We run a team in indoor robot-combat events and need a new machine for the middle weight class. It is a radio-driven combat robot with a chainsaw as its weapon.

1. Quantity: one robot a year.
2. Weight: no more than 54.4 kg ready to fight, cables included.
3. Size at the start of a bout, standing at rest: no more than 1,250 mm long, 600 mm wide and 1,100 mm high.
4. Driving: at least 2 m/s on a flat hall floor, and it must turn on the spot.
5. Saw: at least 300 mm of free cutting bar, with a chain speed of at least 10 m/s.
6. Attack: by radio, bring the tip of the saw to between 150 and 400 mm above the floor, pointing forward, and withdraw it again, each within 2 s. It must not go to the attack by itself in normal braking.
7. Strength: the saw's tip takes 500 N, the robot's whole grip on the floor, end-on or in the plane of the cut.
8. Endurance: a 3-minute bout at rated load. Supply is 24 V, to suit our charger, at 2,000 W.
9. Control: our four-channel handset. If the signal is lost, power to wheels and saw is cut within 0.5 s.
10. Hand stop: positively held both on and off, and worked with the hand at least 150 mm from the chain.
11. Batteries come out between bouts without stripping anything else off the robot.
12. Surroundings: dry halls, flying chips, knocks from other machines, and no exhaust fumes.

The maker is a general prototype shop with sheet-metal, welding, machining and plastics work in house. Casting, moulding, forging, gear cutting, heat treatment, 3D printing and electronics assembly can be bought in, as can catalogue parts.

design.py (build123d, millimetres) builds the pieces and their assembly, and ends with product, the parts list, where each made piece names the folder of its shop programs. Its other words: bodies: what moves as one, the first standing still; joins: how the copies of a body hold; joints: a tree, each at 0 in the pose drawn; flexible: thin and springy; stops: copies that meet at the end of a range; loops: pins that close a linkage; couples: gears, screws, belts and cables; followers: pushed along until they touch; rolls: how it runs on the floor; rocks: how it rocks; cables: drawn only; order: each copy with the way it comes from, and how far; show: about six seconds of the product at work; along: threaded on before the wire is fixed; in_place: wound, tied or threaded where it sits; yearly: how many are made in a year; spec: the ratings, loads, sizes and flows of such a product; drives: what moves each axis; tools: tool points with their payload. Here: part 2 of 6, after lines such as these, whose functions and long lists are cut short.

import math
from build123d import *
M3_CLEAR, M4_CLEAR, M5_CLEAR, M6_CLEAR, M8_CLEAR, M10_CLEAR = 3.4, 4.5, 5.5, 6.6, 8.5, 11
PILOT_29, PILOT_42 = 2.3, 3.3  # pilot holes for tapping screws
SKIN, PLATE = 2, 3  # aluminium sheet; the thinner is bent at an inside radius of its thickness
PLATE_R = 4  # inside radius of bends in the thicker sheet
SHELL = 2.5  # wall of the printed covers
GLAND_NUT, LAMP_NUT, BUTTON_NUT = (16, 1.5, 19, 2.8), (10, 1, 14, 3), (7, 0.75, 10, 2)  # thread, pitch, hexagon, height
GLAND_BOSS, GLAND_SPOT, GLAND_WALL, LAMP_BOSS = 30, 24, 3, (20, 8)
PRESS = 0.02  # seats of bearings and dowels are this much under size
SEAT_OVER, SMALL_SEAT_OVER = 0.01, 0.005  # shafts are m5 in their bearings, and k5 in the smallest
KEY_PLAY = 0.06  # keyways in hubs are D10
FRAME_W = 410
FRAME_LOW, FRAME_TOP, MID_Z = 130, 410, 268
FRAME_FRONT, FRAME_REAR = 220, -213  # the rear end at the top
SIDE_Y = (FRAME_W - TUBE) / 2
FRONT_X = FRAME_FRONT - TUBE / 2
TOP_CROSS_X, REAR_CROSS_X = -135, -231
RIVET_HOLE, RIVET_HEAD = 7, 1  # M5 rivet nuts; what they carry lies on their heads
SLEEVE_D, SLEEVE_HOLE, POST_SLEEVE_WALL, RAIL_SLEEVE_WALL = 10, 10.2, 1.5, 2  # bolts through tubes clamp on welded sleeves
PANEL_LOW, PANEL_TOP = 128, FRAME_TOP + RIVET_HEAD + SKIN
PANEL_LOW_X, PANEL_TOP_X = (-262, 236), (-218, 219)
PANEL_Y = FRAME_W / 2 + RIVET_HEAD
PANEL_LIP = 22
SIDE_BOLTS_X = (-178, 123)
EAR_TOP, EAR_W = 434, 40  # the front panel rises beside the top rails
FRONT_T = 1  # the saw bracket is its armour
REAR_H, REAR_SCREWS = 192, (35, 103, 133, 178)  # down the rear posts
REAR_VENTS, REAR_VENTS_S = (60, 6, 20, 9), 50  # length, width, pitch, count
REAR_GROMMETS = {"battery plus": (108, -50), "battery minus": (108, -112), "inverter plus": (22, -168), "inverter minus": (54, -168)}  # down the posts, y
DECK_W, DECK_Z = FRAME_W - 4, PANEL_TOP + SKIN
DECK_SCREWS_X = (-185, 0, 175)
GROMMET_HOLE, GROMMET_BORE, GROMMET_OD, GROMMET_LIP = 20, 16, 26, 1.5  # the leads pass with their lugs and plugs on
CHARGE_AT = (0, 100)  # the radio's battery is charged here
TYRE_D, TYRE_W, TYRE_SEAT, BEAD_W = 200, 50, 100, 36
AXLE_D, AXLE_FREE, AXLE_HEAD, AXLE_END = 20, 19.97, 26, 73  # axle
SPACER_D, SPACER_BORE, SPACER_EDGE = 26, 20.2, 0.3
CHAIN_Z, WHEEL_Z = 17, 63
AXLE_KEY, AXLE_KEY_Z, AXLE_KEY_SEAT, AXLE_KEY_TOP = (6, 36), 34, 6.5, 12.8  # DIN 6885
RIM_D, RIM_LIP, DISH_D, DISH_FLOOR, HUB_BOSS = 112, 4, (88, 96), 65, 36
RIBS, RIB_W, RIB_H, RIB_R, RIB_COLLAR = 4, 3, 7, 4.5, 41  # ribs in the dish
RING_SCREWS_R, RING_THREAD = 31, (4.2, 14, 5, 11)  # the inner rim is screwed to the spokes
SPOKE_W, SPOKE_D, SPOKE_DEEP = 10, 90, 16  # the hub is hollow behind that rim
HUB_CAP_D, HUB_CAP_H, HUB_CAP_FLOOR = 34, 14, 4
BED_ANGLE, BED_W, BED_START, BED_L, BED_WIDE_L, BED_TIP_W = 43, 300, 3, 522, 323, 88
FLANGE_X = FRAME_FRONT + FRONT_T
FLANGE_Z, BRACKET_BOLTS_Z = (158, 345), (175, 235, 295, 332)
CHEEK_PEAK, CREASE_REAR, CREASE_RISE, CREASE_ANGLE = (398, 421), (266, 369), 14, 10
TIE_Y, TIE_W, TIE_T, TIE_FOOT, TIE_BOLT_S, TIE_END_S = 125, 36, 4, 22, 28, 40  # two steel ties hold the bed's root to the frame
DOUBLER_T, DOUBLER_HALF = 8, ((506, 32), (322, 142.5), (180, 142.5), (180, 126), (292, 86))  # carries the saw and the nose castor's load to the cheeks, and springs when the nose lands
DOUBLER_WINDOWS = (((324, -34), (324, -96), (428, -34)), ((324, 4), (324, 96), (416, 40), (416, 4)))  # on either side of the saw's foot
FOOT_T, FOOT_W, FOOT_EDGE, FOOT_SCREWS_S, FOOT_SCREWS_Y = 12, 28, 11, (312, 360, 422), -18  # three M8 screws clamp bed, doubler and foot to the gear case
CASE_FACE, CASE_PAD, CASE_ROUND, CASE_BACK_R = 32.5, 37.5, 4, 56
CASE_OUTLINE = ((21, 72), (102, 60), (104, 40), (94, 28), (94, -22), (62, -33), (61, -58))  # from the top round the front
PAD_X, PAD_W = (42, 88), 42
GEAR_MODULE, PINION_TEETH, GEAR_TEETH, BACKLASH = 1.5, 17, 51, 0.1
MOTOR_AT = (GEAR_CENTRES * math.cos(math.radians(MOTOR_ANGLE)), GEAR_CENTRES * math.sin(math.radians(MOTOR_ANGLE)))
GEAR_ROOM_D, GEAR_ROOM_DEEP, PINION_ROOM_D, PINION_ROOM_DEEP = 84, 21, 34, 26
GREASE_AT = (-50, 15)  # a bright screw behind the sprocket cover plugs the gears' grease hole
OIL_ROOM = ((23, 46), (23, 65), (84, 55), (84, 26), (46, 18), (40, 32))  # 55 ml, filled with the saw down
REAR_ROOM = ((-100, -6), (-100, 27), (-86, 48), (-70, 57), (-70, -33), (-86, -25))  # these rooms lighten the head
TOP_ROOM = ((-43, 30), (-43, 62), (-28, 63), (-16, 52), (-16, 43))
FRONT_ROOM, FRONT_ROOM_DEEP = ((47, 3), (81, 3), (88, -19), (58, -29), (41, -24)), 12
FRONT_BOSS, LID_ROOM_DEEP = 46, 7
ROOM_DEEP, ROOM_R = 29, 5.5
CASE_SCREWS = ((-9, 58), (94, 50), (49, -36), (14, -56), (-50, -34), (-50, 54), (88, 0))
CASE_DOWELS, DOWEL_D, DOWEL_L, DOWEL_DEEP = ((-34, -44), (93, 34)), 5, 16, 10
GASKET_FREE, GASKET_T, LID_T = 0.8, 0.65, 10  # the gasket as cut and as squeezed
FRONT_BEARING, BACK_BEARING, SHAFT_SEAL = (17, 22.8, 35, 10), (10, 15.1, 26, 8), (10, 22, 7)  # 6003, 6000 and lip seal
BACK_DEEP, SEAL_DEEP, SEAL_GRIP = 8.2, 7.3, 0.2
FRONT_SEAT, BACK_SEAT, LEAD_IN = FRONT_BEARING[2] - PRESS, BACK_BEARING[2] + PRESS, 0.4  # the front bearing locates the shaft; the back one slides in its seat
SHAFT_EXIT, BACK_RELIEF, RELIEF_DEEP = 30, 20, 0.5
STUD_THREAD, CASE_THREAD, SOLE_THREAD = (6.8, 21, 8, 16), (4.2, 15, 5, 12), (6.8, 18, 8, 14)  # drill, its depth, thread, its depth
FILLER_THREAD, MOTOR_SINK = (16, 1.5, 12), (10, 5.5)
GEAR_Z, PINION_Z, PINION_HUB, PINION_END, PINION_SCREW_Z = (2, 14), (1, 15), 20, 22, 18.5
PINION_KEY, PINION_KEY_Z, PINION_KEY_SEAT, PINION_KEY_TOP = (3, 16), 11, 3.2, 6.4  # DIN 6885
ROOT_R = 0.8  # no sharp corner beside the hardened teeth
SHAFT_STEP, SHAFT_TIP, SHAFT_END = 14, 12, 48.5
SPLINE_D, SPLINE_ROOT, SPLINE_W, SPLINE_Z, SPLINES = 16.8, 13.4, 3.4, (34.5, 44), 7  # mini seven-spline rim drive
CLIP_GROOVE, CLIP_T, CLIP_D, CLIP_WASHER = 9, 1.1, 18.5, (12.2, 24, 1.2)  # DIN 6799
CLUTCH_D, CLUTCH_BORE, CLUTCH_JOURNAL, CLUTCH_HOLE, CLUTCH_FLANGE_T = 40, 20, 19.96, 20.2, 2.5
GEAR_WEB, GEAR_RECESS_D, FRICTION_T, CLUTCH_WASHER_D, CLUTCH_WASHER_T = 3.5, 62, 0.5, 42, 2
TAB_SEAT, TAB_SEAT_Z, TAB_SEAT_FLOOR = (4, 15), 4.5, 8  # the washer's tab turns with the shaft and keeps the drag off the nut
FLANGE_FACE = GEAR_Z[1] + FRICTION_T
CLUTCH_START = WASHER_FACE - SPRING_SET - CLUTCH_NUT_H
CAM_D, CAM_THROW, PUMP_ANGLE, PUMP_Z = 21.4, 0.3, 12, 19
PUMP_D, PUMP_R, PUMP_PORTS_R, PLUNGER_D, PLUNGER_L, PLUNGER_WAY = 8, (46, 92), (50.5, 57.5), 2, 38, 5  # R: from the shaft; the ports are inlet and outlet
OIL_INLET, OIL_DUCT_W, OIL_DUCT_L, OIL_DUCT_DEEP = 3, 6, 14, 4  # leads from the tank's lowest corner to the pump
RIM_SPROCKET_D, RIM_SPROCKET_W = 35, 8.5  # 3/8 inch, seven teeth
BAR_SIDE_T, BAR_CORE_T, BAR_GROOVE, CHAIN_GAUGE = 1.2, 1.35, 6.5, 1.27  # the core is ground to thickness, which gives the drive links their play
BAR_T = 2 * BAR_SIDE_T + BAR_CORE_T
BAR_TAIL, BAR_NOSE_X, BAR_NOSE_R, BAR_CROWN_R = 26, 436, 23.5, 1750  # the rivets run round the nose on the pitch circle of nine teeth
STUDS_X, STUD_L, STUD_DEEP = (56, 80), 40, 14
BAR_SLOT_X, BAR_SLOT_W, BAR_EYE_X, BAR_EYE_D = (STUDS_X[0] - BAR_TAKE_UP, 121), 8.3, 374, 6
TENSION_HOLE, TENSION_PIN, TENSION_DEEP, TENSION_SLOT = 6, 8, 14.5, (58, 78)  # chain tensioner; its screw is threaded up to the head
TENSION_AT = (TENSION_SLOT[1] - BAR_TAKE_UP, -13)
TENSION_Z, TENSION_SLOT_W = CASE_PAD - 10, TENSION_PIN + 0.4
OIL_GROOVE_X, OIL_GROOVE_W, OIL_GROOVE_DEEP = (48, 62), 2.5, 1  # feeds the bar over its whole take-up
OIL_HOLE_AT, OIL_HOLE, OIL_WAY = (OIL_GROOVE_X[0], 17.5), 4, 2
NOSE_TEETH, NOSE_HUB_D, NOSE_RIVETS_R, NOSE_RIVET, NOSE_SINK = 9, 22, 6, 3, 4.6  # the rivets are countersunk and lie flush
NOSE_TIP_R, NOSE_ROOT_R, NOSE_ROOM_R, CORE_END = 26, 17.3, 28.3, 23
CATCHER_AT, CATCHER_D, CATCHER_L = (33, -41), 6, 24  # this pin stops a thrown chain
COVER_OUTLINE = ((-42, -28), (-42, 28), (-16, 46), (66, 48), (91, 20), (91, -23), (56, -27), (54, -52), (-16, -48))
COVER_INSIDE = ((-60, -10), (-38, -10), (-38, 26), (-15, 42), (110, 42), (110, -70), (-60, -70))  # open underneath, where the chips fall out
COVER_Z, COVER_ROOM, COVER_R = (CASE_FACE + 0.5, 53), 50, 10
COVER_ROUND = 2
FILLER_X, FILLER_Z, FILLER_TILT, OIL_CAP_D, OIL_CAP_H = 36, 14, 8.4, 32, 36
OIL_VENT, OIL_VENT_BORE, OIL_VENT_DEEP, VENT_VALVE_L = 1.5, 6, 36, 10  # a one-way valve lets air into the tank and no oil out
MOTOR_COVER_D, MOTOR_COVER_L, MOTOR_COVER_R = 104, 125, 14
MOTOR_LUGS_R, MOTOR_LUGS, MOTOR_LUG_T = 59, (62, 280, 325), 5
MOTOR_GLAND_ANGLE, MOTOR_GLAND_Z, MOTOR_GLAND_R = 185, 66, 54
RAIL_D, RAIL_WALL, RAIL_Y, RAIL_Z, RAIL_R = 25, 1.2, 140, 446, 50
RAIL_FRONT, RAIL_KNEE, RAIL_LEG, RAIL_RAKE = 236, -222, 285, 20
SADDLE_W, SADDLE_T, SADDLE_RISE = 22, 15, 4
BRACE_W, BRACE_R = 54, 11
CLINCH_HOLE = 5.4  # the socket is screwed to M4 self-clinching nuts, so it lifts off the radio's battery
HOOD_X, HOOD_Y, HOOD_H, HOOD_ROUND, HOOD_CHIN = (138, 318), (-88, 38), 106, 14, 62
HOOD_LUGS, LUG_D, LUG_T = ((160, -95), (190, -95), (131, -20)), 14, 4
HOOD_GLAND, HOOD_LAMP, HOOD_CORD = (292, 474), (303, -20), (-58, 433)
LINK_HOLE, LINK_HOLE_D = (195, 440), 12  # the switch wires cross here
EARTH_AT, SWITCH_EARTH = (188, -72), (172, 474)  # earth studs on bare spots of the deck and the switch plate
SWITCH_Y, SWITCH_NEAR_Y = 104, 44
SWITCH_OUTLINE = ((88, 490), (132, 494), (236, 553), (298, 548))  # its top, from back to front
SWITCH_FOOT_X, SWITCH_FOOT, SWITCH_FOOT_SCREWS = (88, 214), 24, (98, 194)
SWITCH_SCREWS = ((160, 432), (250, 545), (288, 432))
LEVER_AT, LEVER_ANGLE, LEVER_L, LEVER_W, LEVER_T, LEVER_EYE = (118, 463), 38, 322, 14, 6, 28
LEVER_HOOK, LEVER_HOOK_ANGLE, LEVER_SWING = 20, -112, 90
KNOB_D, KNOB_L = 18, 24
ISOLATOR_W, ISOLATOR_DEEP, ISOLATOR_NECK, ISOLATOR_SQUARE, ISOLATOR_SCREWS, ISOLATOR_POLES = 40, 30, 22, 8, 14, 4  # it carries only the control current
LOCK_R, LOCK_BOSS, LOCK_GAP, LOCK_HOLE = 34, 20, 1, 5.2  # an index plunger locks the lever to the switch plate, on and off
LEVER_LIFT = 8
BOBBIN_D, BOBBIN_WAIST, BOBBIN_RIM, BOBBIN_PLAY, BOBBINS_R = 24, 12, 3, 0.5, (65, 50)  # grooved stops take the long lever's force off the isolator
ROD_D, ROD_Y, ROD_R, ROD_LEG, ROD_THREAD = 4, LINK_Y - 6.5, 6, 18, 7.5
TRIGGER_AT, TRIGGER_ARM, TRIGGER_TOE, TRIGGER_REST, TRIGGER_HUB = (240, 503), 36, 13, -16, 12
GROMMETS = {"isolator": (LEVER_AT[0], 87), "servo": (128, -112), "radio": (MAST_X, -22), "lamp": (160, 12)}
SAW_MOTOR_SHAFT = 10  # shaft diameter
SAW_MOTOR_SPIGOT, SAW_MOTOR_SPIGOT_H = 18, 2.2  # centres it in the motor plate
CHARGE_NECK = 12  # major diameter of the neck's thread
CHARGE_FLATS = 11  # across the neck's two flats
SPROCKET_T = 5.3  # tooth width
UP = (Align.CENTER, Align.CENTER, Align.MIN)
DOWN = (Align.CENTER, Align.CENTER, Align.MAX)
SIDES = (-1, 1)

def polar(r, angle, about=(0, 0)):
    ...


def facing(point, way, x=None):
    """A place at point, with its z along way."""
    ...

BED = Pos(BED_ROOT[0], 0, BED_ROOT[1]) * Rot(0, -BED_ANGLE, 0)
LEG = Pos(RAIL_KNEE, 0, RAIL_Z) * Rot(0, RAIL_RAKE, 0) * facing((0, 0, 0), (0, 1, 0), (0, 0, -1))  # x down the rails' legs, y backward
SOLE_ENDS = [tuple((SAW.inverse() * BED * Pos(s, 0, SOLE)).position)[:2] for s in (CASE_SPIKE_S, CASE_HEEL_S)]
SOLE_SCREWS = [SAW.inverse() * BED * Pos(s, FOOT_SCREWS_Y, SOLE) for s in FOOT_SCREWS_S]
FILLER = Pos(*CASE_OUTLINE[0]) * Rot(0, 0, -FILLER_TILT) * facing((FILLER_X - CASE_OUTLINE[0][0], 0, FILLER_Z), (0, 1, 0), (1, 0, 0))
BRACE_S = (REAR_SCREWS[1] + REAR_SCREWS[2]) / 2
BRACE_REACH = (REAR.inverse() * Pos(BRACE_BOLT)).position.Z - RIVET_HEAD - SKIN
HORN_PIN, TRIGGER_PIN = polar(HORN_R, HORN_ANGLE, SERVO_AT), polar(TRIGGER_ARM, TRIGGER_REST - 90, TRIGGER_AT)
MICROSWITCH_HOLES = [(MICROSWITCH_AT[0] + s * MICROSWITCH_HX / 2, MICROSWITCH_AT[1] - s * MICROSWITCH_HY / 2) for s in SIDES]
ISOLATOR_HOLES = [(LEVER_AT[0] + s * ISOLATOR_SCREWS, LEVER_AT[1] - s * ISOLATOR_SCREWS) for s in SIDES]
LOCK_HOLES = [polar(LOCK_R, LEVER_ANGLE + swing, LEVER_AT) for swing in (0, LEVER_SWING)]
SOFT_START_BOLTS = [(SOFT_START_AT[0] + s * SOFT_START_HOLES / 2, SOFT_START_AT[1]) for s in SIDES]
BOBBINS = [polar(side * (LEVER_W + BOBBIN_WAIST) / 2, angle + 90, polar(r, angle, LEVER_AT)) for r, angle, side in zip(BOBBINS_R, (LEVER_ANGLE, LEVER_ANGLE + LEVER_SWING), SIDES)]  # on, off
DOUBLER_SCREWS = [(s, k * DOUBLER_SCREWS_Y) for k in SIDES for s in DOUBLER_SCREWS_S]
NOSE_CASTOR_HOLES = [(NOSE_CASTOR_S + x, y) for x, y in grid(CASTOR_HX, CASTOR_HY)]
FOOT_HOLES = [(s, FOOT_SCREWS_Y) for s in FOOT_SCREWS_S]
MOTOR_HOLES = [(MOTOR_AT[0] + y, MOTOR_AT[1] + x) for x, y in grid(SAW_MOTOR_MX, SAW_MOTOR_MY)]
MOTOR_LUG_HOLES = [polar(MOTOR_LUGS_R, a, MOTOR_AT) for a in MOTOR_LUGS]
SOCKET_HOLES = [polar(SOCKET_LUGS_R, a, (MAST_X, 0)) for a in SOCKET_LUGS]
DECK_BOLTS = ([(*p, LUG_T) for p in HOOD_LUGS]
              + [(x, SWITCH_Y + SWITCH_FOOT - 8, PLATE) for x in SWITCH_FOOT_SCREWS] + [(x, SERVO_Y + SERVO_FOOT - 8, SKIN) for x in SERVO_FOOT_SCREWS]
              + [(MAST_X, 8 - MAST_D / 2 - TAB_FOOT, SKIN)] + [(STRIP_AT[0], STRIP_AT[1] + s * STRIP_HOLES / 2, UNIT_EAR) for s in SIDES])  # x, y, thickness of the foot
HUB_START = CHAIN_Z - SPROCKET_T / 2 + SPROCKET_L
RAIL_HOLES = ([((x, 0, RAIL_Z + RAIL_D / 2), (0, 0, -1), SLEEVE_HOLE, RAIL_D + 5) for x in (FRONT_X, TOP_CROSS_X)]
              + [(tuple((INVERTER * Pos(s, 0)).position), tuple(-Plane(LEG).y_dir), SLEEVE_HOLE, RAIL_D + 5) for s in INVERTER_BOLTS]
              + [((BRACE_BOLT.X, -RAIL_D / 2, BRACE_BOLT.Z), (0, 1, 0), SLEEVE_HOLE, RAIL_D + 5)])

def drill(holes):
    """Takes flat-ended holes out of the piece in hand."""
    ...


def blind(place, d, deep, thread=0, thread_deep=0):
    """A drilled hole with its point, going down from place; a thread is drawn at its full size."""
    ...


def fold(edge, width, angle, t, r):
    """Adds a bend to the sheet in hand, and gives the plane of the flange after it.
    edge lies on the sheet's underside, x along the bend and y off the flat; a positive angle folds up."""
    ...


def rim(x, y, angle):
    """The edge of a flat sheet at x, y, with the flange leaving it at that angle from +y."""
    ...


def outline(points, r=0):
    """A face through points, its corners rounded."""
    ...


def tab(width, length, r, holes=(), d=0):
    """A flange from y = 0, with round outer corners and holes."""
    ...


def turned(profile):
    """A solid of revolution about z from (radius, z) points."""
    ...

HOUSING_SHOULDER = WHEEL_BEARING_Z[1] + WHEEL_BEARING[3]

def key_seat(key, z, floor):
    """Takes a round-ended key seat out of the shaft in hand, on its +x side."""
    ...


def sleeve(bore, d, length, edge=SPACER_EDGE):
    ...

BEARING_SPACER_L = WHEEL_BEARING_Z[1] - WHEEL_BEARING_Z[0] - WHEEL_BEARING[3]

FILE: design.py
SPROCKET_SPACER_L = CHAIN_Z - SPROCKET_T / 2 - HOUSING_SHOULDER


def make_bearing_spacer():
    return sleeve(SPACER_BORE, SPACER_D, BEARING_SPACER_L)


def make_sprocket_spacer():
    return sleeve(SPACER_BORE, SPACER_D, SPROCKET_SPACER_L)


BEAD_Z = (WHEEL_Z - BEAD_W / 2, WHEEL_Z + BEAD_W / 2)
HUB_END = BEAD_Z[1] + RIM_LIP
HUB_OUTSIDE = [(HUB_BOSS / 2 - 0.8, HUB_START), (HUB_BOSS / 2, HUB_START + 0.8), (HUB_BOSS / 2, BEAD_Z[0]), (TYRE_SEAT / 2 - 1, BEAD_Z[0]), (TYRE_SEAT / 2, BEAD_Z[0] + 1),
               (TYRE_SEAT / 2, BEAD_Z[1]), (RIM_D / 2, BEAD_Z[1]), (RIM_D / 2, HUB_END - 1.5), (RIM_D / 2 - 1.5, HUB_END)]
RIB_TOP = DISH_FLOOR + RIB_H
HUB_INSIDE = [(DISH_D[1] / 2 + 3, HUB_END), (DISH_D[1] / 2, HUB_END - 3), (DISH_D[0] / 2, RIB_TOP), (HUB_CAP_D / 2 + 0.5, RIB_TOP), (HUB_CAP_D / 2 + 0.5, DISH_FLOOR),
              (AXLE_D / 2 + 0.5, DISH_FLOOR), (AXLE_D / 2, DISH_FLOOR - 0.5), (AXLE_D / 2, HUB_START)]
RING_HOLES = [polar(RING_SCREWS_R, k * 360 / RIBS) for k in range(RIBS)]
HUB_POCKETS = [(DISH_D[0] - 2, RIB_W, DISH_FLOOR, RIB_TOP), (SPOKE_D, SPOKE_W, BEAD_Z[0], BEAD_Z[0] + SPOKE_DEEP)]  # diameter, rib, from, to


def rib_pocket(d, rib):
    """The hollow between two ribs."""
    with BuildSketch(mode=Mode.PRIVATE) as pocket:
        Circle(d / 2)
        Circle(RIB_COLLAR / 2, mode=Mode.SUBTRACT)
        with Locations((rib / 2, rib / 2)):
            Rectangle(RIM_D, RIM_D, align=(Align.MIN, Align.MIN), mode=Mode.INTERSECT)
        fillet(pocket.vertices(), RIB_R)
    return pocket.sketch


def make_wheel_hub():
    with BuildPart() as hub:
        add(turned(HUB_OUTSIDE + HUB_INSIDE))
        for d, rib, low, high in HUB_POCKETS:
            with BuildSketch(Plane.XY.offset(low)):
                with PolarLocations(0, RIBS):
                    add(rib_pocket(d, rib))
            extrude(amount=high - low, mode=Mode.SUBTRACT)
        with Locations((AXLE_KEY_TOP / 2, 0)):
            Box(AXLE_KEY_TOP, AXLE_KEY[0] + KEY_PLAY, 2 * HUB_END, mode=Mode.SUBTRACT)
        for p in RING_HOLES:
            blind(Pos(*p, BEAD_Z[0]) * Rot(180, 0, 0), *RING_THREAD)
    return hub.part


def make_rim_ring():
    with BuildPart() as ring:
        with BuildSketch():
            Circle(RIM_D / 2)
            Circle(HUB_BOSS / 2 + 0.15, mode=Mode.SUBTRACT)
            with Locations(*RING_HOLES):
                Circle(M5_CLEAR / 2, mode=Mode.SUBTRACT)
        extrude(amount=RIM_LIP)
    return ring.part


HUB_CAP_OUTSIDE = [(HUB_CAP_D / 2, 0), (HUB_CAP_D / 2, HUB_CAP_H - 3), (HUB_CAP_D / 2 - 3, HUB_CAP_H)]
HUB_CAP_INSIDE = [(SPACER_BORE / 2 + 0.5, 0), (SPACER_BORE / 2, 0.5), (SPACER_BORE / 2, HUB_CAP_H - HUB_CAP_FLOOR), (M10_CLEAR / 2, HUB_CAP_H - HUB_CAP_FLOOR), (M10_CLEAR / 2, HUB_CAP_H)]


def make_hub_cap():
    return turned(HUB_CAP_OUTSIDE + HUB_CAP_INSIDE[::-1])


# ---------------------------------------------------------------- armour

def make_right_panel():
    knee, middle = PANEL_TOP - 2 * SKIN, sum(PANEL_TOP_X) / 2
    length = PANEL_TOP_X[1] - PANEL_TOP_X[0]
    with BuildPart() as panel:
        with BuildSketch() as face:
            Polygon((PANEL_LOW_X[0], PANEL_LOW), (PANEL_LOW_X[1], PANEL_LOW), (PANEL_TOP_X[1], knee), (PANEL_TOP_X[0], knee), align=None)
            fillet(face.vertices().group_by(Axis.Y)[0], 4)
            with Locations(*[(x, MID_Z) for x in SIDE_BOLTS_X]):
                Circle(M5_CLEAR / 2, mode=Mode.SUBTRACT)
        extrude(amount=SKIN)
        with BuildSketch(fold(rim(middle, knee, 0), length, -90, SKIN, SKIN)):  # the lip hangs on the upper rail
            add(tab(length, PANEL_LIP - 2 * SKIN, 3, [(x - middle, PANEL_Y - SKIN - SIDE_Y) for x in DECK_SCREWS_X], M5_CLEAR))
        extrude(amount=SKIN)
    return panel.part


def make_left_panel():
    with BuildPart() as panel:
        add(mirror(make_right_panel(), Plane.XY, mode=Mode.PRIVATE))
    return panel.part


def make_front_panel():
    half, low = FRAME_W / 2, FRAME_LOW + 2  # clears the bed's ties
    with BuildPart() as panel:
        with BuildSketch():
            add(outline([(-half, low), (half, low), (half, EAR_TOP), (half - EAR_W, EAR_TOP), (half - EAR_W, PANEL_TOP),
                         (EAR_W - half, PANEL_TOP), (EAR_W - half, EAR_TOP), (-half, EAR_TOP)], 4))
            with Locations(*[(s * SIDE_Y, z) for s in SIDES for z in BRACKET_BOLTS_Z]):
                Circle(M6_CLEAR / 2, mode=Mode.SUBTRACT)
        extrude(amount=FRONT_T)
    return panel.part


def make_rear_panel():
    with BuildPart() as panel:
        with BuildSketch():
            with Locations((REAR_H / 2, 0)):
                RectangleRounded(REAR_H, FRAME_W, 4)
            with Locations(*[(x, s * SIDE_Y) for s in SIDES for x in REAR_SCREWS]):
                Circle(M5_CLEAR / 2, mode=Mode.SUBTRACT)
            with Locations((REAR_VENTS_S, 0)):  # the controllers' warm air leaves here
                with GridLocations(0, REAR_VENTS[2], 1, REAR_VENTS[3]):
                    SlotOverall(*REAR_VENTS[:2], mode=Mode.SUBTRACT)
            with Locations(*[(s, -y) for s, y in REAR_GROMMETS.values()]):
                Circle(GROMMET_HOLE / 2, mode=Mode.SUBTRACT)
        extrude(amount=SKIN)
    return panel.part


def make_deck():
    with BuildSketch() as socket_hole:
        Circle(CHARGE_NECK / 2 + 0.15)
        Rectangle(2 * CHARGE_NECK, CHARGE_FLATS + 0.3, mode=Mode.INTERSECT)
    with BuildPart() as deck:
        with BuildSketch():
            with Locations(((FRAME_REAR + PANEL_TOP_X[1]) / 2, 0)):
                RectangleRounded(PANEL_TOP_X[1] - FRAME_REAR, DECK_W, 4)
            with Locations(*[(x, s * SIDE_Y) for s in SIDES for x in DECK_SCREWS_X]):
                Circle(M5_CLEAR / 2, mode=Mode.SUBTRACT)
            with Locations(*[p[:2] for p in DECK_BOLTS], EARTH_AT):
                Circle(M4_CLEAR / 2, mode=Mode.SUBTRACT)
            with Locations(*SOCKET_HOLES):
                Circle(CLINCH_HOLE / 2, mode=Mode.SUBTRACT)
            with Locations(*GROMMETS.values()):
                Circle(GROMMET_HOLE / 2, mode=Mode.SUBTRACT)
            with Locations(CHARGE_AT):
                add(socket_hole.sketch, mode=Mode.SUBTRACT)
            with Locations(*[(x, s * RAIL_Y) for s in SIDES for x in (TOP_CROSS_X, FRONT_X + 5)]):  # the saddles stand on the frame
                RectangleRounded(SADDLE_T + 13, SADDLE_W + 3, 2, mode=Mode.SUBTRACT)
        extrude(amount=SKIN)
    return deck.part


RAIL_LINE = [(RAIL_FRONT, 0, RAIL_Z), (RAIL_KNEE, 0, RAIL_Z), (LEG * Pos(RAIL_LEG, 0)).position]


def make_top_rail():
    with BuildPart() as rail:
        with BuildLine():
            FilletPolyline(*RAIL_LINE, radius=RAIL_R)
        with BuildSketch(Plane.YZ.offset(RAIL_FRONT)):
            with Locations((0, RAIL_Z)):
                Circle(RAIL_D / 2)
                Circle(RAIL_D / 2 - RAIL_WALL, mode=Mode.SUBTRACT)
        sweep()
        drill(RAIL_HOLES)
    return rail.part


def make_rail_sleeve():
    return sleeve(SLEEVE_D - 2 * RAIL_SLEEVE_WALL, SLEEVE_D, RAIL_D, 0)


SADDLE_H = RAIL_Z - RAIL_D / 2 - FRAME_TOP - RIVET_HEAD
SADDLE_HOLES = [((0, 0, SADDLE_T / 2), (0, 1, 0), M5_CLEAR, SADDLE_H + 5)]


def make_rail_saddle():
    with BuildPart() as saddle:
        with BuildSketch():
            Rectangle(SADDLE_W, SADDLE_H + SADDLE_RISE, align=(Align.CENTER, Align.MIN))
            with Locations((0, SADDLE_H + RAIL_D / 2)):
                Circle(RAIL_D / 2, mode=Mode.SUBTRACT)
                Rectangle(SLEEVE_D + 2, RAIL_D, mode=Mode.SUBTRACT)  # a flat for the sleeve
        extrude(amount=SADDLE_T)
        drill(SADDLE_HOLES)
    return saddle.part


def make_rail_brace():
    corner, heel = PLATE + PLATE_R, RAIL_Y + RAIL_D / 2
    with BuildPart() as brace:
        with BuildSketch():
            with Locations((0, corner)):
                add(tab(BRACE_W, FRAME_W / 2 - heel - corner, 4, [(x - BRACE_S, SIDE_Y - heel - corner) for x in REAR_SCREWS[1:3]], M5_CLEAR))
        extrude(amount=PLATE)
        with BuildSketch(fold(rim(0, corner, 180), BRACE_W, 90, PLATE, PLATE_R)):
            Polygon((-BRACE_W / 2, 0), (BRACE_W / 2, 0), (BRACE_W / 2, 14), (BRACE_R, BRACE_REACH - corner), (-BRACE_R, BRACE_REACH - corner), (-BRACE_W / 2, 14), align=None)
            with Locations((0, BRACE_REACH - corner)):
                Circle(BRACE_R)
                Circle(SLEEVE_D / 2 - RAIL_SLEEVE_WALL, mode=Mode.SUBTRACT)
        extrude(amount=PLATE)
    return brace.part


# ---------------------------------------------------------------- saw bracket

def make_saw_bracket():
    corner = PLATE + PLATE_R
    half, start = BED_W / 2 - corner, 20
    in_bed = lambda x, z: (BED.inverse() * Pos(x, 0, z)).position
    with BuildPart() as bracket:
        with BuildSketch() as bed:
            Polygon((BED_START, -half), (BED_WIDE_L, -half), (BED_L, -BED_TIP_W / 2), (BED_L, BED_TIP_W / 2), (BED_WIDE_L, half), (BED_START, half), align=None)
            fillet(bed.vertices().group_by(Axis.X)[-1], 8)
            with Locations(*DOUBLER_SCREWS, *NOSE_CASTOR_HOLES, *[(TIE_BOLT_S, s * TIE_Y) for s in SIDES]):
                Circle(M6_CLEAR / 2, mode=Mode.SUBTRACT)
            with Locations(*FOOT_HOLES):
                Circle(M8_CLEAR / 2, mode=Mode.SUBTRACT)
        extrude(amount=PLATE)
        for s in SIDES:
            cheek = fold(rim((start + BED_WIDE_L) / 2, s * half, 90 - 90 * s), BED_WIDE_L - start, 90, PLATE, PLATE_R)
            flat = lambda p, plane=cheek: tuple(plane.to_local_coords(p))[:2]
            root = FLANGE_X + corner
            back = [flat(in_bed(root, z)) for z in FLANGE_Z]
            crease = [flat(in_bed(*CREASE_REAR)), flat(Vector(BED_WIDE_L, 0, corner + CREASE_RISE))]
            with BuildSketch(cheek):
                add(outline([flat(Vector(start, 0, corner)), flat(Vector(BED_WIDE_L, 0, corner)), crease[1], crease[0], flat(in_bed(root + 8, FLANGE_Z[1] + 10)), back[1], back[0]]))
            extrude(amount=PLATE)
            edge = lambda a, b: Plane(cheek.location * Pos((a[0] + b[0]) / 2, (a[1] + b[1]) / 2) * Rot(0, 0, math.degrees(math.atan2(s * (b[1] - a[1]), s * (b[0] - a[0])))))
            flange = fold(edge(*back), math.dist(*back), -90, PLATE, PLATE_R)  # turned outward, onto the front post
            with BuildSketch(flange):
                add(tab(math.dist(*back), (FRAME_W - BED_W) / 2 - PLATE_R, 4, [(s * (z - sum(FLANGE_Z) / 2), SIDE_Y - BED_W / 2 - PLATE_R) for z in BRACKET_BOLTS_Z], M6_CLEAR))
            extrude(amount=PLATE)
            peak = flat(in_bed(*CHEEK_PEAK), edge(*crease))
            with BuildSketch(fold(edge(*crease), math.dist(*crease), CREASE_ANGLE, PLATE, PLATE_R)) as wing:  # the crease stiffens the cheek
                Polygon((-math.dist(*crease) / 2, 0), (math.dist(*crease) / 2, 0), peak, align=None)
                fillet(wing.vertices().sort_by(Axis.Y)[-1], 6)
            extrude(amount=PLATE)
    return bracket.part


def make_bed_doubler():
    with BuildPart() as doubler:
        with BuildSketch():
            add(outline([*DOUBLER_HALF, *[(s, -y) for s, y in DOUBLER_HALF[::-1]]], 6))
            for window in DOUBLER_WINDOWS:
                add(outline(window, 6), mode=Mode.SUBTRACT)
            with Locations(*FOOT_HOLES):
                Circle(M8_CLEAR / 2, mode=Mode.SUBTRACT)
            with Locations(*NOSE_CASTOR_HOLES):
                Circle(M6_CLEAR / 2, mode=Mode.SUBTRACT)
            with Locations(*DOUBLER_SCREWS):
                Circle(3, mode=Mode.SUBTRACT)  # M6
        extrude(amount=DOUBLER_T)
    return doubler.part


def make_saw_foot():
    first, *_, last = FOOT_SCREWS_S
    with BuildPart() as foot:
        with BuildSketch():
            with Locations(((first + last) / 2, FOOT_SCREWS_Y)):
                RectangleRounded(last - first + 2 * FOOT_EDGE, FOOT_W, 4)
            with Locations(*FOOT_HOLES):
                Circle(M8_CLEAR / 2, mode=Mode.SUBTRACT)
        extrude(amount=FOOT_T)
    return foot.part


# ---------------------------------------------------------------- saw

def case_outline():
    """The side of the power head: round behind the motor, flat on its sole."""
    top, back, low = (polar(CASE_BACK_R, a, MOTOR_AT) for a in (95, 170, 228))
    with BuildSketch(mode=Mode.PRIVATE) as side:
        with BuildLine():
            Polyline(top, *CASE_OUTLINE, *SOLE_ENDS, low)
            ThreePointArc(low, back, top)
        make_face()
        fillet([v for v in side.vertices() if min(math.dist((v.X, v.Y), p) for p in (*CASE_OUTLINE[1:], *SOLE_ENDS)) < 0.01], ROOM_R)
    return side.sketch


def gear_room():
    with BuildSketch(mode=Mode.PRIVATE) as room:
        Circle(GEAR_ROOM_D / 2)
        with Locations(MOTOR_AT):
            Circle(PINION_ROOM_D / 2)
    return room.sketch


def moat():
    """The hollow round the front bearing's boss."""
    with BuildSketch(mode=Mode.PRIVATE) as ring:
        Circle(GEAR_ROOM_D / 2)
        Circle(FRONT_BOSS / 2, mode=Mode.SUBTRACT)
    return ring.sketch


def bar_pad():
    with BuildSketch(mode=Mode.PRIVATE) as pad:
        with Locations((sum(PAD_X) / 2, 0)):
            RectangleRounded(PAD_X[1] - PAD_X[0], PAD_W - 2, 4)
    return pad.sketch


TENSION_SCREW = facing((CASE_OUTLINE[3][0], TENSION_AT[1], TENSION_Z), (1, 0, 0))
TENSION_WAY = (TENSION_SCREW.position, (-1, 0, 0), M4_CLEAR, 16)
PUMP = Rot(0, 0, PUMP_ANGLE) * facing((0, 0, PUMP_Z), (1, 0, 0), (0, 0, 1))  # z runs outward from the shaft
PUMP_MOUTH = CASE_OUTLINE[3][0] / math.cos(math.radians(PUMP_ANGLE))
PUMP_INLET, PUMP_OUTLET = (polar(r, PUMP_ANGLE) for r in PUMP_PORTS_R)
OIL_DUCT, OIL_RISER = (PUMP_INLET, (PUMP_INLET[0], PUMP_INLET[1] + OIL_DUCT_L)), (PUMP_OUTLET, (PUMP_OUTLET[0], OIL_HOLE_AT[1]))


def make_gear_case():
    with BuildPart() as case:
        with BuildSketch():
            add(case_outline())
        extrude(amount=CASE_FACE)
        fillet(case.edges().group_by(Axis.Z)[-1], CASE_ROUND)
        with BuildSketch(Plane.XY.offset(CASE_FACE)):
            add(bar_pad())
        extrude(amount=CASE_PAD - CASE_FACE)
        with BuildSketch():
            add(gear_room())
        extrude(amount=GEAR_ROOM_DEEP, mode=Mode.SUBTRACT)
        with BuildSketch():
            for room in (OIL_ROOM, REAR_ROOM, TOP_ROOM):
                add(outline(room, ROOM_R))
            add(moat())
        extrude(amount=ROOM_DEEP, mode=Mode.SUBTRACT)
        with BuildSketch():
            add(outline(FRONT_ROOM, ROOM_R))
        extrude(amount=FRONT_ROOM_DEEP, mode=Mode.SUBTRACT)
        with Locations(MOTOR_AT):
            Cylinder(PINION_ROOM_D / 2, PINION_ROOM_DEEP, align=UP, mode=Mode.SUBTRACT)
        Cylinder(FRONT_SEAT / 2, GEAR_ROOM_DEEP + FRONT_BEARING[3], align=UP, mode=Mode.SUBTRACT)
        with Locations((0, 0, GEAR_ROOM_DEEP)):
            Cone(FRONT_SEAT / 2 + LEAD_IN, FRONT_SEAT / 2, LEAD_IN, align=UP, mode=Mode.SUBTRACT)
        Hole(SHAFT_EXIT / 2)
        with BuildSketch():
            SlotCenterPoint(Vector(OIL_DUCT[0]) + (0, OIL_DUCT_L / 2), OIL_DUCT[1], OIL_DUCT_W)
        extrude(amount=OIL_DUCT_DEEP, mode=Mode.SUBTRACT)
        drill([((*PUMP_INLET, 0), (0, 0, 1), OIL_INLET, PUMP_Z), ((*PUMP_OUTLET, CASE_PAD), (0, 0, -1), OIL_WAY, CASE_PAD - PUMP_Z)])
        blind(PUMP * Pos(0, 0, PUMP_MOUTH + 2), PUMP_D - PRESS, PUMP_MOUTH + 2 - PUMP_R[0])
        drill([((PUMP * Pos(0, 0, PUMP_R[0])).position, -Plane(PUMP).z_dir, PLUNGER_WAY, 6)])
        with BuildSketch(Plane.XY.offset(CASE_PAD)):  # oil runs on from the pump to the bar's groove
            SlotCenterPoint((Vector(OIL_RISER[0]) + OIL_RISER[1]) / 2, OIL_RISER[1], OIL_GROOVE_W)
            with Locations((sum(OIL_GROOVE_X) / 2, OIL_HOLE_AT[1])):
                SlotCenterToCenter(OIL_GROOVE_X[1] - OIL_GROOVE_X[0], OIL_GROOVE_W)
        extrude(amount=-OIL_GROOVE_DEEP, mode=Mode.SUBTRACT)
        with BuildSketch(Plane.XY.offset(CASE_PAD)):
            with Locations((sum(TENSION_SLOT) / 2, TENSION_AT[1])):
                SlotCenterToCenter(TENSION_SLOT[1] - TENSION_SLOT[0], TENSION_SLOT_W)
        extrude(amount=-TENSION_DEEP, mode=Mode.SUBTRACT)
        for x in STUDS_X:
            blind(Pos(x, 0, CASE_PAD), *STUD_THREAD)
        for p in CASE_SCREWS:
            blind(Pos(*p) * Rot(180, 0, 0), *CASE_THREAD)
        for p in CASE_DOWELS:
            blind(Pos(*p) * Rot(180, 0, 0), DOWEL_D - PRESS, DOWEL_DEEP)
        blind(Pos(*CATCHER_AT, CASE_FACE), CATCHER_D - PRESS, DOWEL_DEEP + 1)
        for place in SOLE_SCREWS:
            blind(place * Rot(180, 0, 0), *SOLE_THREAD)
        drill([((*GREASE_AT, CASE_FACE), (0, 0, -1), CASE_THREAD[2], CASE_FACE - PINION_ROOM_DEEP)])
        drill([TENSION_WAY, (FILLER.position, -Plane(FILLER).z_dir, FILLER_THREAD[0], FILLER_THREAD[2])])
    return case.part

def make_case_gasket():
    with BuildPart() as gasket:
        with BuildSketch():
            add(case_outline())
            add(gear_room(), mode=Mode.SUBTRACT)
            add(outline(OIL_ROOM, ROOM_R), mode=Mode.SUBTRACT)
            add(outline(REAR_ROOM, ROOM_R), mode=Mode.SUBTRACT)
            with Locations(*CASE_SCREWS, *CASE_DOWELS):
                Circle(M5_CLEAR / 2, mode=Mode.SUBTRACT)
        extrude(amount=GASKET_FREE)
    return gasket.part


def make_motor_plate():
    with BuildPart() as plate:
        with BuildSketch():
            add(case_outline())
        extrude(amount=-LID_T)
        with BuildSketch():
            for room in (OIL_ROOM, REAR_ROOM, FRONT_ROOM):
                add(outline(room, ROOM_R))
        extrude(amount=-LID_ROOM_DEEP, mode=Mode.SUBTRACT)
        Cylinder(BACK_SEAT / 2, BACK_DEEP, align=DOWN, mode=Mode.SUBTRACT)
        Cone(BACK_SEAT / 2, BACK_SEAT / 2 + LEAD_IN, LEAD_IN, align=DOWN, mode=Mode.SUBTRACT)
        Cylinder(BACK_RELIEF / 2, BACK_DEEP + RELIEF_DEEP, align=DOWN, mode=Mode.SUBTRACT)  # clears the inner ring
        with Locations(MOTOR_AT):
            CounterBoreHole(SAW_MOTOR_SPIGOT / 2, SHAFT_SEAL[1] / 2, SEAL_DEEP)
            Cone(SHAFT_SEAL[1] / 2, SHAFT_SEAL[1] / 2 + LEAD_IN, LEAD_IN, align=DOWN, mode=Mode.SUBTRACT)
        with Locations(*MOTOR_HOLES):
            CounterBoreHole(M5_CLEAR / 2, MOTOR_SINK[0] / 2, MOTOR_SINK[1])
        with Locations(*CASE_SCREWS):
            Hole(M5_CLEAR / 2)
        with Locations(*CASE_DOWELS):
            Hole((DOWEL_D + PRESS) / 2)
        with Locations(*MOTOR_LUG_HOLES):
            Hole(2)  # M4
    return plate.part


def spur_teeth(teeth):
    """Involute teeth at 20 degrees, one of them on +x."""
    pitch = GEAR_MODULE * teeth / 2
    base, tip, root = pitch * math.cos(math.radians(20)), pitch + GEAR_MODULE, pitch - 1.25 * GEAR_MODULE
    involute = lambda r: math.tan(math.acos(base / r)) - math.acos(base / r)
    half = lambda r: math.degrees((math.pi * GEAR_MODULE / 2 - BACKLASH) / (2 * pitch) + involute(pitch) - involute(max(r, base)))
    low = max(base, root)
    with BuildSketch(mode=Mode.PRIVATE) as wheel:
        with BuildLine():
            for k in range(teeth):
                a = k * 360 / teeth
                for s in SIDES:
                    ThreePointArc(*[polar(r, a + s * half(r)) for r in (low, pitch, tip)])
                    if low > root:
                        Line(polar(root, a + s * half(low)), polar(low, a + s * half(low)))
                ThreePointArc(*[polar(tip, a + s * half(tip)) for s in (-1, 0, 1)])
                ThreePointArc(polar(root, a + half(low)), polar(root, a + 180 / teeth), polar(root, a + 360 / teeth - half(low)))
        make_face()
    return wheel.sketch


def make_saw_gear():
    with BuildPart() as gear:
        with BuildSketch(Plane.XY.offset(GEAR_Z[0])):
            add(spur_teeth(GEAR_TEETH))
        extrude(amount=GEAR_Z[1] - GEAR_Z[0])
        with Locations((0, 0, GEAR_Z[1] - GEAR_WEB)):  # the clutch lies in this recess
            Cylinder(GEAR_RECESS_D / 2, GEAR_Z[1], align=DOWN, mode=Mode.SUBTRACT)
        fillet([e for e in gear.edges().filter_by(GeomType.CIRCLE) if e.is_closed and e.center().Z > GEAR_Z[0] + 1], ROOT_R)
        Hole(CLUTCH_BORE / 2)
    return gear.part


def make_clutch_washer():
    with BuildPart() as washer:
        with BuildSketch():
            Circle(CLUTCH_WASHER_D / 2)
            Circle(CLUTCH_HOLE / 2, mode=Mode.SUBTRACT)
            with Locations((TAB_SEAT_FLOOR + 0.2, 0)):
                Rectangle(TAB_SEAT[0], TAB_SEAT[0] - 0.2, align=(Align.MIN, Align.CENTER))
        extrude(amount=CLUTCH_WASHER_T)
    return washer.part


PINION_TAP = ((0, PINION_HUB / 2, PINION_SCREW_Z), (0, -1, 0), 4, PINION_HUB / 2)  # M4, over the flat of the motor's shaft


def make_pinion():
    with BuildPart() as pinion:
        with BuildSketch(Plane.XY.offset(PINION_Z[0])):
            add(spur_teeth(PINION_TEETH))
        extrude(amount=PINION_Z[1] - PINION_Z[0])
        with Locations((0, 0, PINION_Z[1])):
            Cylinder(PINION_HUB / 2, PINION_END - PINION_Z[1], align=UP)
        fillet([e for e in pinion.edges().filter_by(GeomType.CIRCLE) if e.is_closed and e.center().Z < PINION_END - 1], ROOT_R)
        Hole(SAW_MOTOR_SHAFT / 2)
        with Locations((PINION_KEY_TOP / 2, 0)):
            Box(PINION_KEY_TOP, PINION_KEY[0] + KEY_PLAY, 3 * PINION_END, mode=Mode.SUBTRACT)
        drill([PINION_TAP])
    return pinion.part


SHAFT_START = -GASKET_T - BACK_BEARING[3] + 0.3
CLIP_Z = SPLINE_Z[1] + CLIP_WASHER[2]
CAM_Z, CAM_BLANK, CAM_AT = FLANGE_FACE + CLUTCH_FLANGE_T, CAM_D + 4 * CAM_THROW, polar(-CAM_THROW, PUMP_ANGLE)
SHAFT_SEAT, SHAFT_TAIL = FRONT_BEARING[0] + SEAT_OVER, BACK_BEARING[0] + SMALL_SEAT_OVER
SHAFT_OUTSIDE = [(SHAFT_TAIL / 2 - 0.5, SHAFT_START), (SHAFT_TAIL / 2, SHAFT_START + 0.5), (SHAFT_TAIL / 2, -GASKET_T), (SHAFT_STEP / 2, -GASKET_T),
                 (SHAFT_STEP / 2, CLUTCH_START), (CLUTCH_JOURNAL / 2 - 0.6, CLUTCH_START), (CLUTCH_JOURNAL / 2, CLUTCH_START + 0.6), (CLUTCH_JOURNAL / 2, FLANGE_FACE), (CLUTCH_D / 2, FLANGE_FACE),
                 (CLUTCH_D / 2, CAM_Z), (CAM_BLANK / 2, CAM_Z), (CAM_BLANK / 2, GEAR_ROOM_DEEP), (SHAFT_SEAT / 2, GEAR_ROOM_DEEP), (SHAFT_SEAT / 2, SPLINE_Z[0] - 1.5),
                 (SPLINE_D / 2, SPLINE_Z[0] - 0.5), (SPLINE_D / 2, SPLINE_Z[1] - 0.4), (SPLINE_D / 2 - 0.4, SPLINE_Z[1]), (SHAFT_TIP / 2, SPLINE_Z[1]),
                 (SHAFT_TIP / 2, SHAFT_END - 0.5), (SHAFT_TIP / 2 - 0.5, SHAFT_END)]


def splines(width):
    with BuildSketch(mode=Mode.PRIVATE) as grooves:
        with PolarLocations(SPLINE_ROOT / 2 + SPLINE_W / 2 + 2, SPLINES):
            SlotCenterToCenter(4, width)
    return grooves.sketch


def make_saw_shaft():
    with BuildPart() as shaft:
        add(turned([(0, SHAFT_START), *SHAFT_OUTSIDE, (0, SHAFT_END)]))
        with BuildSketch(Plane.XY.offset(CLIP_Z)):
            Circle(SHAFT_TIP)
            Circle(CLIP_GROOVE / 2, mode=Mode.SUBTRACT)
        extrude(amount=CLIP_T + 0.05, mode=Mode.SUBTRACT)
        with BuildSketch(Plane.XY.offset(SPLINE_Z[0])):
            add(splines(SPLINE_W))
        extrude(amount=SPLINE_Z[1] - SPLINE_Z[0], mode=Mode.SUBTRACT)
        with BuildSketch(Plane.XY.offset(CAM_Z)):  # the pump's eccentric
            Circle(CLUTCH_D / 2)
            with Locations(CAM_AT):
                Circle(CAM_D / 2, mode=Mode.SUBTRACT)
        extrude(amount=GEAR_ROOM_DEEP - CAM_Z, mode=Mode.SUBTRACT)
        key_seat(TAB_SEAT, TAB_SEAT_Z, TAB_SEAT_FLOOR)
    return shaft.part


def chain_way(out=0):
    """The face that the chain wraps: the sprocket, the bar's two crowned rails and its nose, grown by out."""
    a, b = BAR_CROWN_R - RIM_SPROCKET_D / 2, BAR_CROWN_R - BAR_NOSE_R
    x = (a * a - b * b + BAR_NOSE_X ** 2) / (2 * BAR_NOSE_X)
    crown = Vector(x, -math.sqrt(a * a - x * x))
    tail, middle, nose = (crown + (Vector(end, 0) - crown).normalized() * (BAR_CROWN_R + out) for end in (0, x, BAR_NOSE_X))
    below = lambda p: Vector(p.X, -p.Y)
    with BuildSketch(mode=Mode.PRIVATE) as way:
        with BuildLine():
            ThreePointArc(below(tail), below(middle), below(nose))
            ThreePointArc(below(nose), (BAR_NOSE_X + BAR_NOSE_R + out, 0), nose)
            ThreePointArc(nose, middle, tail)
            ThreePointArc(tail, (-RIM_SPROCKET_D / 2 - out, 0), below(tail))
        make_face()
    return way.sketch


def lamination(inset, tail, t):
    with BuildPart() as leaf:
        with BuildSketch() as face:
            add(chain_way(-inset))
            with Locations((tail, 0)):
                Rectangle(100, 100, align=(Align.MAX, Align.CENTER), mode=Mode.SUBTRACT)
            fillet(face.vertices().group_by(Axis.X)[0], 8)
            with Locations((sum(BAR_SLOT_X) / 2, 0)):
                SlotCenterToCenter(BAR_SLOT_X[1] - BAR_SLOT_X[0], BAR_SLOT_W, mode=Mode.SUBTRACT)
            with Locations((BAR_EYE_X, 0)):
                Circle(BAR_EYE_D / 2, mode=Mode.SUBTRACT)
            for s in SIDES:  # the bar can be turned over
                with Locations((TENSION_AT[0], s * TENSION_AT[1])):
                    Circle(TENSION_HOLE / 2, mode=Mode.SUBTRACT)
                with Locations((OIL_HOLE_AT[0], s * OIL_HOLE_AT[1])):
                    Circle(OIL_HOLE / 2, mode=Mode.SUBTRACT)
        extrude(amount=t)
    return leaf.part


NOSE_RIVETS = [polar(NOSE_RIVETS_R, 45 + 90 * k) for k in range(4)]


def make_bar_side():
    with BuildPart() as side:
        add(lamination(0, BAR_TAIL, BAR_SIDE_T))
        with Locations(*[(BAR_NOSE_X + x, y, BAR_SIDE_T) for x, y in NOSE_RIVETS]):
            CounterSinkHole(NOSE_RIVET / 2, NOSE_SINK / 2, counter_sink_angle=90)
    return side.part


def make_bar_core():
    with BuildPart() as core:
        add(lamination(BAR_GROOVE, BAR_TAIL + 3, BAR_CORE_T))
        with BuildSketch():  # room for the nose sprocket
            with Locations((BAR_NOSE_X, 0)):
                Circle(NOSE_ROOM_R)
            with Locations((BAR_NOSE_X - CORE_END, 0)):
                Rectangle(60, 60, align=(Align.MIN, Align.CENTER))
        extrude(amount=BAR_CORE_T, mode=Mode.SUBTRACT)
    return core.part


PIN_NOSE = BAR_T - 0.4
TENSION_OUTSIDE = [(TENSION_PIN / 2 - 0.3, 0.2 - TENSION_DEEP), (TENSION_PIN / 2, 0.5 - TENSION_DEEP), (TENSION_PIN / 2, -0.2), (TENSION_HOLE / 2 - 0.15, -0.2),
                   (TENSION_HOLE / 2 - 0.15, PIN_NOSE - 0.4), (TENSION_HOLE / 2 - 0.55, PIN_NOSE)]

TENSION_TAP = ((TENSION_PIN / 2, 0, TENSION_Z - CASE_PAD), (-1, 0, 0), 4, TENSION_PIN)  # M4


def make_tension_pin():
    with BuildPart() as pin:
        add(turned([(0, TENSION_OUTSIDE[0][1]), *TENSION_OUTSIDE, (0, PIN_NOSE)]))
        drill([TENSION_TAP])
    return pin.part


def make_sprocket_cover():
    with BuildPart() as cover:
        with BuildSketch(Plane.XY.offset(COVER_Z[0])):
            add(outline(COVER_OUTLINE, COVER_R))
        extrude(amount=COVER_Z[1] - COVER_Z[0])
        fillet(cover.edges().group_by(Axis.Z)[-1], COVER_ROUND)
        with BuildSketch(Plane.XY.offset(COVER_Z[0])):
            add(outline(COVER_INSIDE, ROOM_R))
        extrude(amount=COVER_ROOM - COVER_Z[0], mode=Mode.SUBTRACT)
        with BuildSketch(Plane.XY.offset(CASE_PAD + BAR_T)):  # this pad squeezes the bar
            add(bar_pad())
        extrude(amount=COVER_ROOM - CASE_PAD - BAR_T)
        with Locations(*[(x, 0) for x in STUDS_X]):
            Hole(M8_CLEAR / 2)
    return cover.part


OIL_CAP_STEM = 10
OIL_CAP_OUTSIDE = [(7, -OIL_CAP_STEM), (8, 1 - OIL_CAP_STEM), (8, -3), (7, -3), (7, 0), (OIL_CAP_D / 2 - 3, 0), (OIL_CAP_D / 2, 3), (OIL_CAP_D / 2, OIL_CAP_H - 18),
                   (OIL_CAP_D / 2 - 2, OIL_CAP_H - 9), (OIL_CAP_D / 2 - 6, OIL_CAP_H - 3), (OIL_CAP_D / 2 - 11, OIL_CAP_H)]


def make_oil_cap():
    with BuildPart() as cap:
        add(turned([(0, -OIL_CAP_STEM), *OIL_CAP_OUTSIDE, (0, OIL_CAP_H)]))
        blind(Pos(0, 0, -OIL_CAP_STEM) * Rot(180, 0, 0), OIL_VENT_BORE, OIL_VENT_DEEP)
        Hole(OIL_VENT / 2)
    return cap.part


MOTOR_GLAND = facing((*polar(MOTOR_GLAND_R, MOTOR_GLAND_ANGLE), -MOTOR_GLAND_Z), (*polar(1, MOTOR_GLAND_ANGLE), 0))


def gland_seat(place):
    """The hole for a gland, and the flat seat of its nut behind the wall."""
    inward = -Plane(place).z_dir
    return [(place.position, inward, GLAND_NUT[0] + 0.4, GLAND_WALL), (place.position + inward * (GLAND_WALL + 1), inward, GLAND_SPOT, 12)]


def make_motor_cover():
    with BuildPart() as cover:
        Cylinder(MOTOR_COVER_D / 2, MOTOR_COVER_L, align=DOWN)
        fillet(cover.edges().sort_by(Axis.Z)[0], MOTOR_COVER_R)
        with BuildSketch():
            for a in MOTOR_LUGS:
                with Locations(Rot(0, 0, a) * Pos(MOTOR_LUGS_R - 5, 0)):
                    SlotCenterToCenter(10, 11)
        extrude(amount=-MOTOR_LUG_T)
        with Locations(MOTOR_GLAND):
            Cylinder(GLAND_BOSS / 2, 2 * GLAND_WALL, align=DOWN)
        with BuildPart(mode=Mode.SUBTRACT) as room:
            Cylinder(MOTOR_COVER_D / 2 - SHELL, MOTOR_COVER_L - SHELL, align=DOWN)
            fillet(room.edges().sort_by(Axis.Z)[0], MOTOR_COVER_R - SHELL)
        with Locations(*[polar(MOTOR_LUGS_R, a) for a in MOTOR_LUGS]):
            Cylinder(M4_CLEAR / 2, MOTOR_LUG_T, align=DOWN, mode=Mode.SUBTRACT)
        drill(gland_seat(MOTOR_GLAND))
        with Locations((0, 0, -20)):  # air comes in at the drive end
            with PolarLocations(MOTOR_COVER_D / 2, 20):
                Box(10, 3.5, 18, mode=Mode.SUBTRACT)
        with Locations((0, 0, -MOTOR_COVER_L)):  # and leaves behind the fan
            with PolarLocations(25, 16):
                Box(22, 3.5, 10, mode=Mode.SUBTRACT)
    return cover.part


# ---------------------------------------------------------------- on the deck

def hood_body(inset):
    """A quarter ellipse with rounded shoulders on the deck, and a chin that hangs down into the bracket."""
    a, b, r = HOOD_X[1] - HOOD_X[0] - inset, HOOD_H - inset, HOOD_ROUND - inset
    with BuildPart(mode=Mode.PRIVATE) as solid:
        with BuildSketch(Plane.XZ.offset(inset - HOOD_Y[1])):
            with Locations((HOOD_X[1], 0)):
                Ellipse(a, b)
        extrude(amount=HOOD_Y[1] - HOOD_Y[0] - 2 * inset)
        fillet(solid.edges().filter_by(GeomType.LINE, reverse=True), r)
        with Locations((HOOD_X[1] - inset, 0, 0)):
            Box(400, 400, 400, align=(Align.MAX, Align.CENTER, Align.MIN), mode=Mode.INTERSECT)
        with BuildSketch(Plane.YZ.offset(HOOD_X[1] - inset)) as chin:
            with Locations((sum(HOOD_Y) / 2, 0)):
                Rectangle(HOOD_Y[1] - HOOD_Y[0] - 2 * inset, HOOD_CHIN - inset, align=(Align.CENTER, Align.MAX))
            fillet(chin.vertices().group_by(Axis.Y)[0], r)
        extrude(amount=FLANGE_X + 2 + 2 * inset - HOOD_X[1])
    return solid.part


HOOD_GLANDS = [facing((HOOD_GLAND[0], HOOD_Y[0] + SHELL - GLAND_WALL, HOOD_GLAND[1] - DECK_Z), (0, -1, 0)), facing((HOOD_X[0] - 1, HOOD_CORD[0], HOOD_CORD[1] - DECK_Z), (-1, 0, 0))]
LAMP_Z = HOOD_H + 2


def make_hood():
    with BuildPart() as hood:
        add(hood_body(0))
        with BuildSketch():
            for x, y in HOOD_LUGS:
                with Locations(Pos(x, y) * Rot(0, 0, 90 if y < HOOD_Y[0] else 0) * Pos(LUG_D / 2, 0)):
                    SlotCenterToCenter(LUG_D, LUG_D)
        extrude(amount=LUG_T)
        with Locations(*HOOD_GLANDS):
            Cylinder(GLAND_BOSS / 2, 12, align=DOWN)
        add(hood_body(SHELL), mode=Mode.SUBTRACT)
        with Locations((*HOOD_LAMP, LAMP_Z)):
            Cylinder(LAMP_BOSS[0] / 2, LAMP_BOSS[1], align=DOWN)
        for place in HOOD_GLANDS:
            drill(gland_seat(place))
        with Locations(*HOOD_LUGS):
            Cylinder(M4_CLEAR / 2, LUG_T, align=UP, mode=Mode.SUBTRACT)
        drill([((*HOOD_LAMP, LAMP_Z), (0, 0, -1), LAMP_NUT[0] + 0.4, LAMP_BOSS[1]), ((LINK_HOLE[0], HOOD_Y[1], LINK_HOLE[1] - DECK_Z), (0, -1, 0), LINK_HOLE_D, 6)])
    return hood.part


def switch_side(low):
    return outline([(SWITCH_OUTLINE[0][0], low), *SWITCH_OUTLINE, (SWITCH_OUTLINE[-1][0], low)])


def make_switch_plate():
    knee = DECK_Z + PLATE + PLATE_R
    width, middle = SWITCH_FOOT_X[1] - SWITCH_FOOT_X[0], sum(SWITCH_FOOT_X) / 2
    with BuildSketch() as ear:  # carries the lever's far stop
        with Locations(BOBBINS[1]):
            Circle(BOBBIN_D / 2)
        with Locations(LEVER_AT):
            Circle(LOCK_R - BOBBIN_D / 3)
        make_hull()
    with BuildPart() as plate:
        with BuildSketch() as side:
            add(switch_side(knee))
            with Locations((SWITCH_FOOT_X[1] + PLATE, knee)):  # closes the cover ahead of the foot
                Rectangle(SWITCH_OUTLINE[-1][0] - SWITCH_FOOT_X[1] - PLATE, knee - DECK_Z - 1, align=(Align.MIN, Align.MAX))
            fillet([v for v in side.vertices() if v.Y > LEVER_AT[1]], 8)
            add(ear.sketch)
            with Locations(LEVER_AT):
                Circle(ISOLATOR_NECK / 2 + 0.25, mode=Mode.SUBTRACT)
            with Locations(*BOBBINS):
                Circle(M5_CLEAR / 2, mode=Mode.SUBTRACT)
            with Locations(*LOCK_HOLES):
                Circle(LOCK_HOLE / 2, mode=Mode.SUBTRACT)
            with Locations(*ISOLATOR_HOLES, *SWITCH_SCREWS, *SOFT_START_BOLTS, SWITCH_EARTH):
                Circle(M4_CLEAR / 2, mode=Mode.SUBTRACT)
            with Locations(*MICROSWITCH_HOLES):
                Circle(M3_CLEAR / 2, mode=Mode.SUBTRACT)
            with Locations(TRIGGER_AT):
                Circle(2.6, mode=Mode.SUBTRACT)
        extrude(amount=-PLATE)
        with BuildSketch(fold(Plane(Pos(middle, knee, -PLATE) * Rot(0, 0, 180)), width, -90, PLATE, PLATE_R)):
            add(tab(width, SWITCH_FOOT - PLATE - PLATE_R, 4, [(middle - x, SWITCH_FOOT - 8 - PLATE - PLATE_R) for x in SWITCH_FOOT_SCREWS], M4_CLEAR))
        extrude(amount=PLATE)
    return plate.part


def make_switch_cover():
    deep = SWITCH_Y - SWITCH_NEAR_Y
    with BuildPart() as cover:
        with BuildSketch() as side:
            add(switch_side(DECK_Z + 0.5))
            fillet([v for v in side.vertices() if v.Y > LEVER_AT[1]], 8)
        extrude(amount=deep)
        fillet([e for e in cover.edges().group_by(Axis.Z)[-1] if e.center().Y > DECK_Z + 1], 4)
        with BuildSketch():
            add(offset(side.sketch, -SHELL, mode=Mode.PRIVATE))
        extrude(amount=deep - SHELL, mode=Mode.SUBTRACT)
        with Locations(*SWITCH_SCREWS):
            Cylinder(5.5, deep - 1, align=UP)
            Cylinder(PILOT_42 / 2, 16, align=UP, mode=Mode.SUBTRACT)
        with Locations((LEVER_AT[0], DECK_Z)):  # the isolator's leads rise here
            Box(GROMMET_OD + 4, 10, GROMMET_OD + 8, align=UP, mode=Mode.SUBTRACT)
        with Locations(LOCK_HOLES[1]):  # room for the lock's pin
            Box(LOCK_HOLE + 2, 2 * LOCK_HOLE, 2, align=UP, mode=Mode.SUBTRACT)
        with Locations((SWITCH_OUTLINE[0][0], (HORN_PIN[1] + 2 * TRIGGER_PIN[1]) / 3 + 0.5)):  # slot for the rod
            Box(10, 11, SWITCH_Y - ROD_Y + 5, align=UP, mode=Mode.SUBTRACT)
        drill([((*LINK_HOLE, deep), (0, 0, -1), LINK_HOLE_D, 6)])
    return cover.part


HOOK_THREAD = (2.5, 14, 3, 11)
HOOK_END = polar(LEVER_HOOK, LEVER_HOOK_ANGLE, (LEVER_L, 0))
HOOK = facing((*HOOK_END, LEVER_T / 2), (*polar(1, LEVER_HOOK_ANGLE), 0))


def make_lever():
    with BuildPart() as lever:
        with BuildSketch():
            SlotCenterPoint((LEVER_L / 2, 0), (LEVER_L, 0), LEVER_W)
            with Locations(Pos(LEVER_L, 0) * Rot(0, 0, LEVER_HOOK_ANGLE)):
                Rectangle(LEVER_HOOK, LEVER_W, align=(Align.MIN, Align.CENTER))
            Circle(LEVER_EYE / 2)
            with Locations((LOCK_R, 0)):
                Circle(LOCK_BOSS / 2)
                Circle(LAMP_NUT[0] / 2, mode=Mode.SUBTRACT)  # M10 x 1
            Rectangle(ISOLATOR_SQUARE + 0.2, ISOLATOR_SQUARE + 0.2, mode=Mode.SUBTRACT)
        extrude(amount=LEVER_T)
        blind(HOOK, *HOOK_THREAD)
    return lever.part


BOBBIN_GROOVE = (LEVER_LIFT - PLATE - BOBBIN_PLAY, LEVER_LIFT - PLATE + LEVER_T + BOBBIN_PLAY)
BOBBIN_L = BOBBIN_GROOVE[1] + BOBBIN_RIM
BOBBIN_OUTSIDE = [(BOBBIN_D / 2 - 0.5, 0), (BOBBIN_D / 2, 0.5), (BOBBIN_D / 2, BOBBIN_L - 0.5), (BOBBIN_D / 2 - 0.5, BOBBIN_L)]


def make_lever_stop():
    with BuildPart() as stop:
        add(turned([(0, 0), *BOBBIN_OUTSIDE, (0, BOBBIN_L)]))
        with BuildSketch(Plane.XY.offset(BOBBIN_GROOVE[0])):
            Circle(BOBBIN_D)
            Circle(BOBBIN_WAIST / 2, mode=Mode.SUBTRACT)
        extrude(amount=BOBBIN_GROOVE[1] - BOBBIN_GROOVE[0], mode=Mode.SUBTRACT)
        Hole(M5_CLEAR / 2)
    return stop.part


KNOB_OUTSIDE = [(KNOB_D / 2 - 1.5, 0), (KNOB_D / 2, 1.5), (KNOB_D / 2, KNOB_L - 1.5), (KNOB_D / 2 - 1.5, KNOB_L)]
KNOB_SINK, KNOB_SINK_D = 8, 6.5


def make_lever_knob():
    with BuildPart() as knob:
        add(turned([(0, 0), *KNOB_OUTSIDE, (0, KNOB_L)]))
        with Locations((0, 0, KNOB_L)):
            CounterBoreHole(M3_CLEAR / 2, KNOB_SINK_D / 2, KNOB_SINK)
    return knob.part
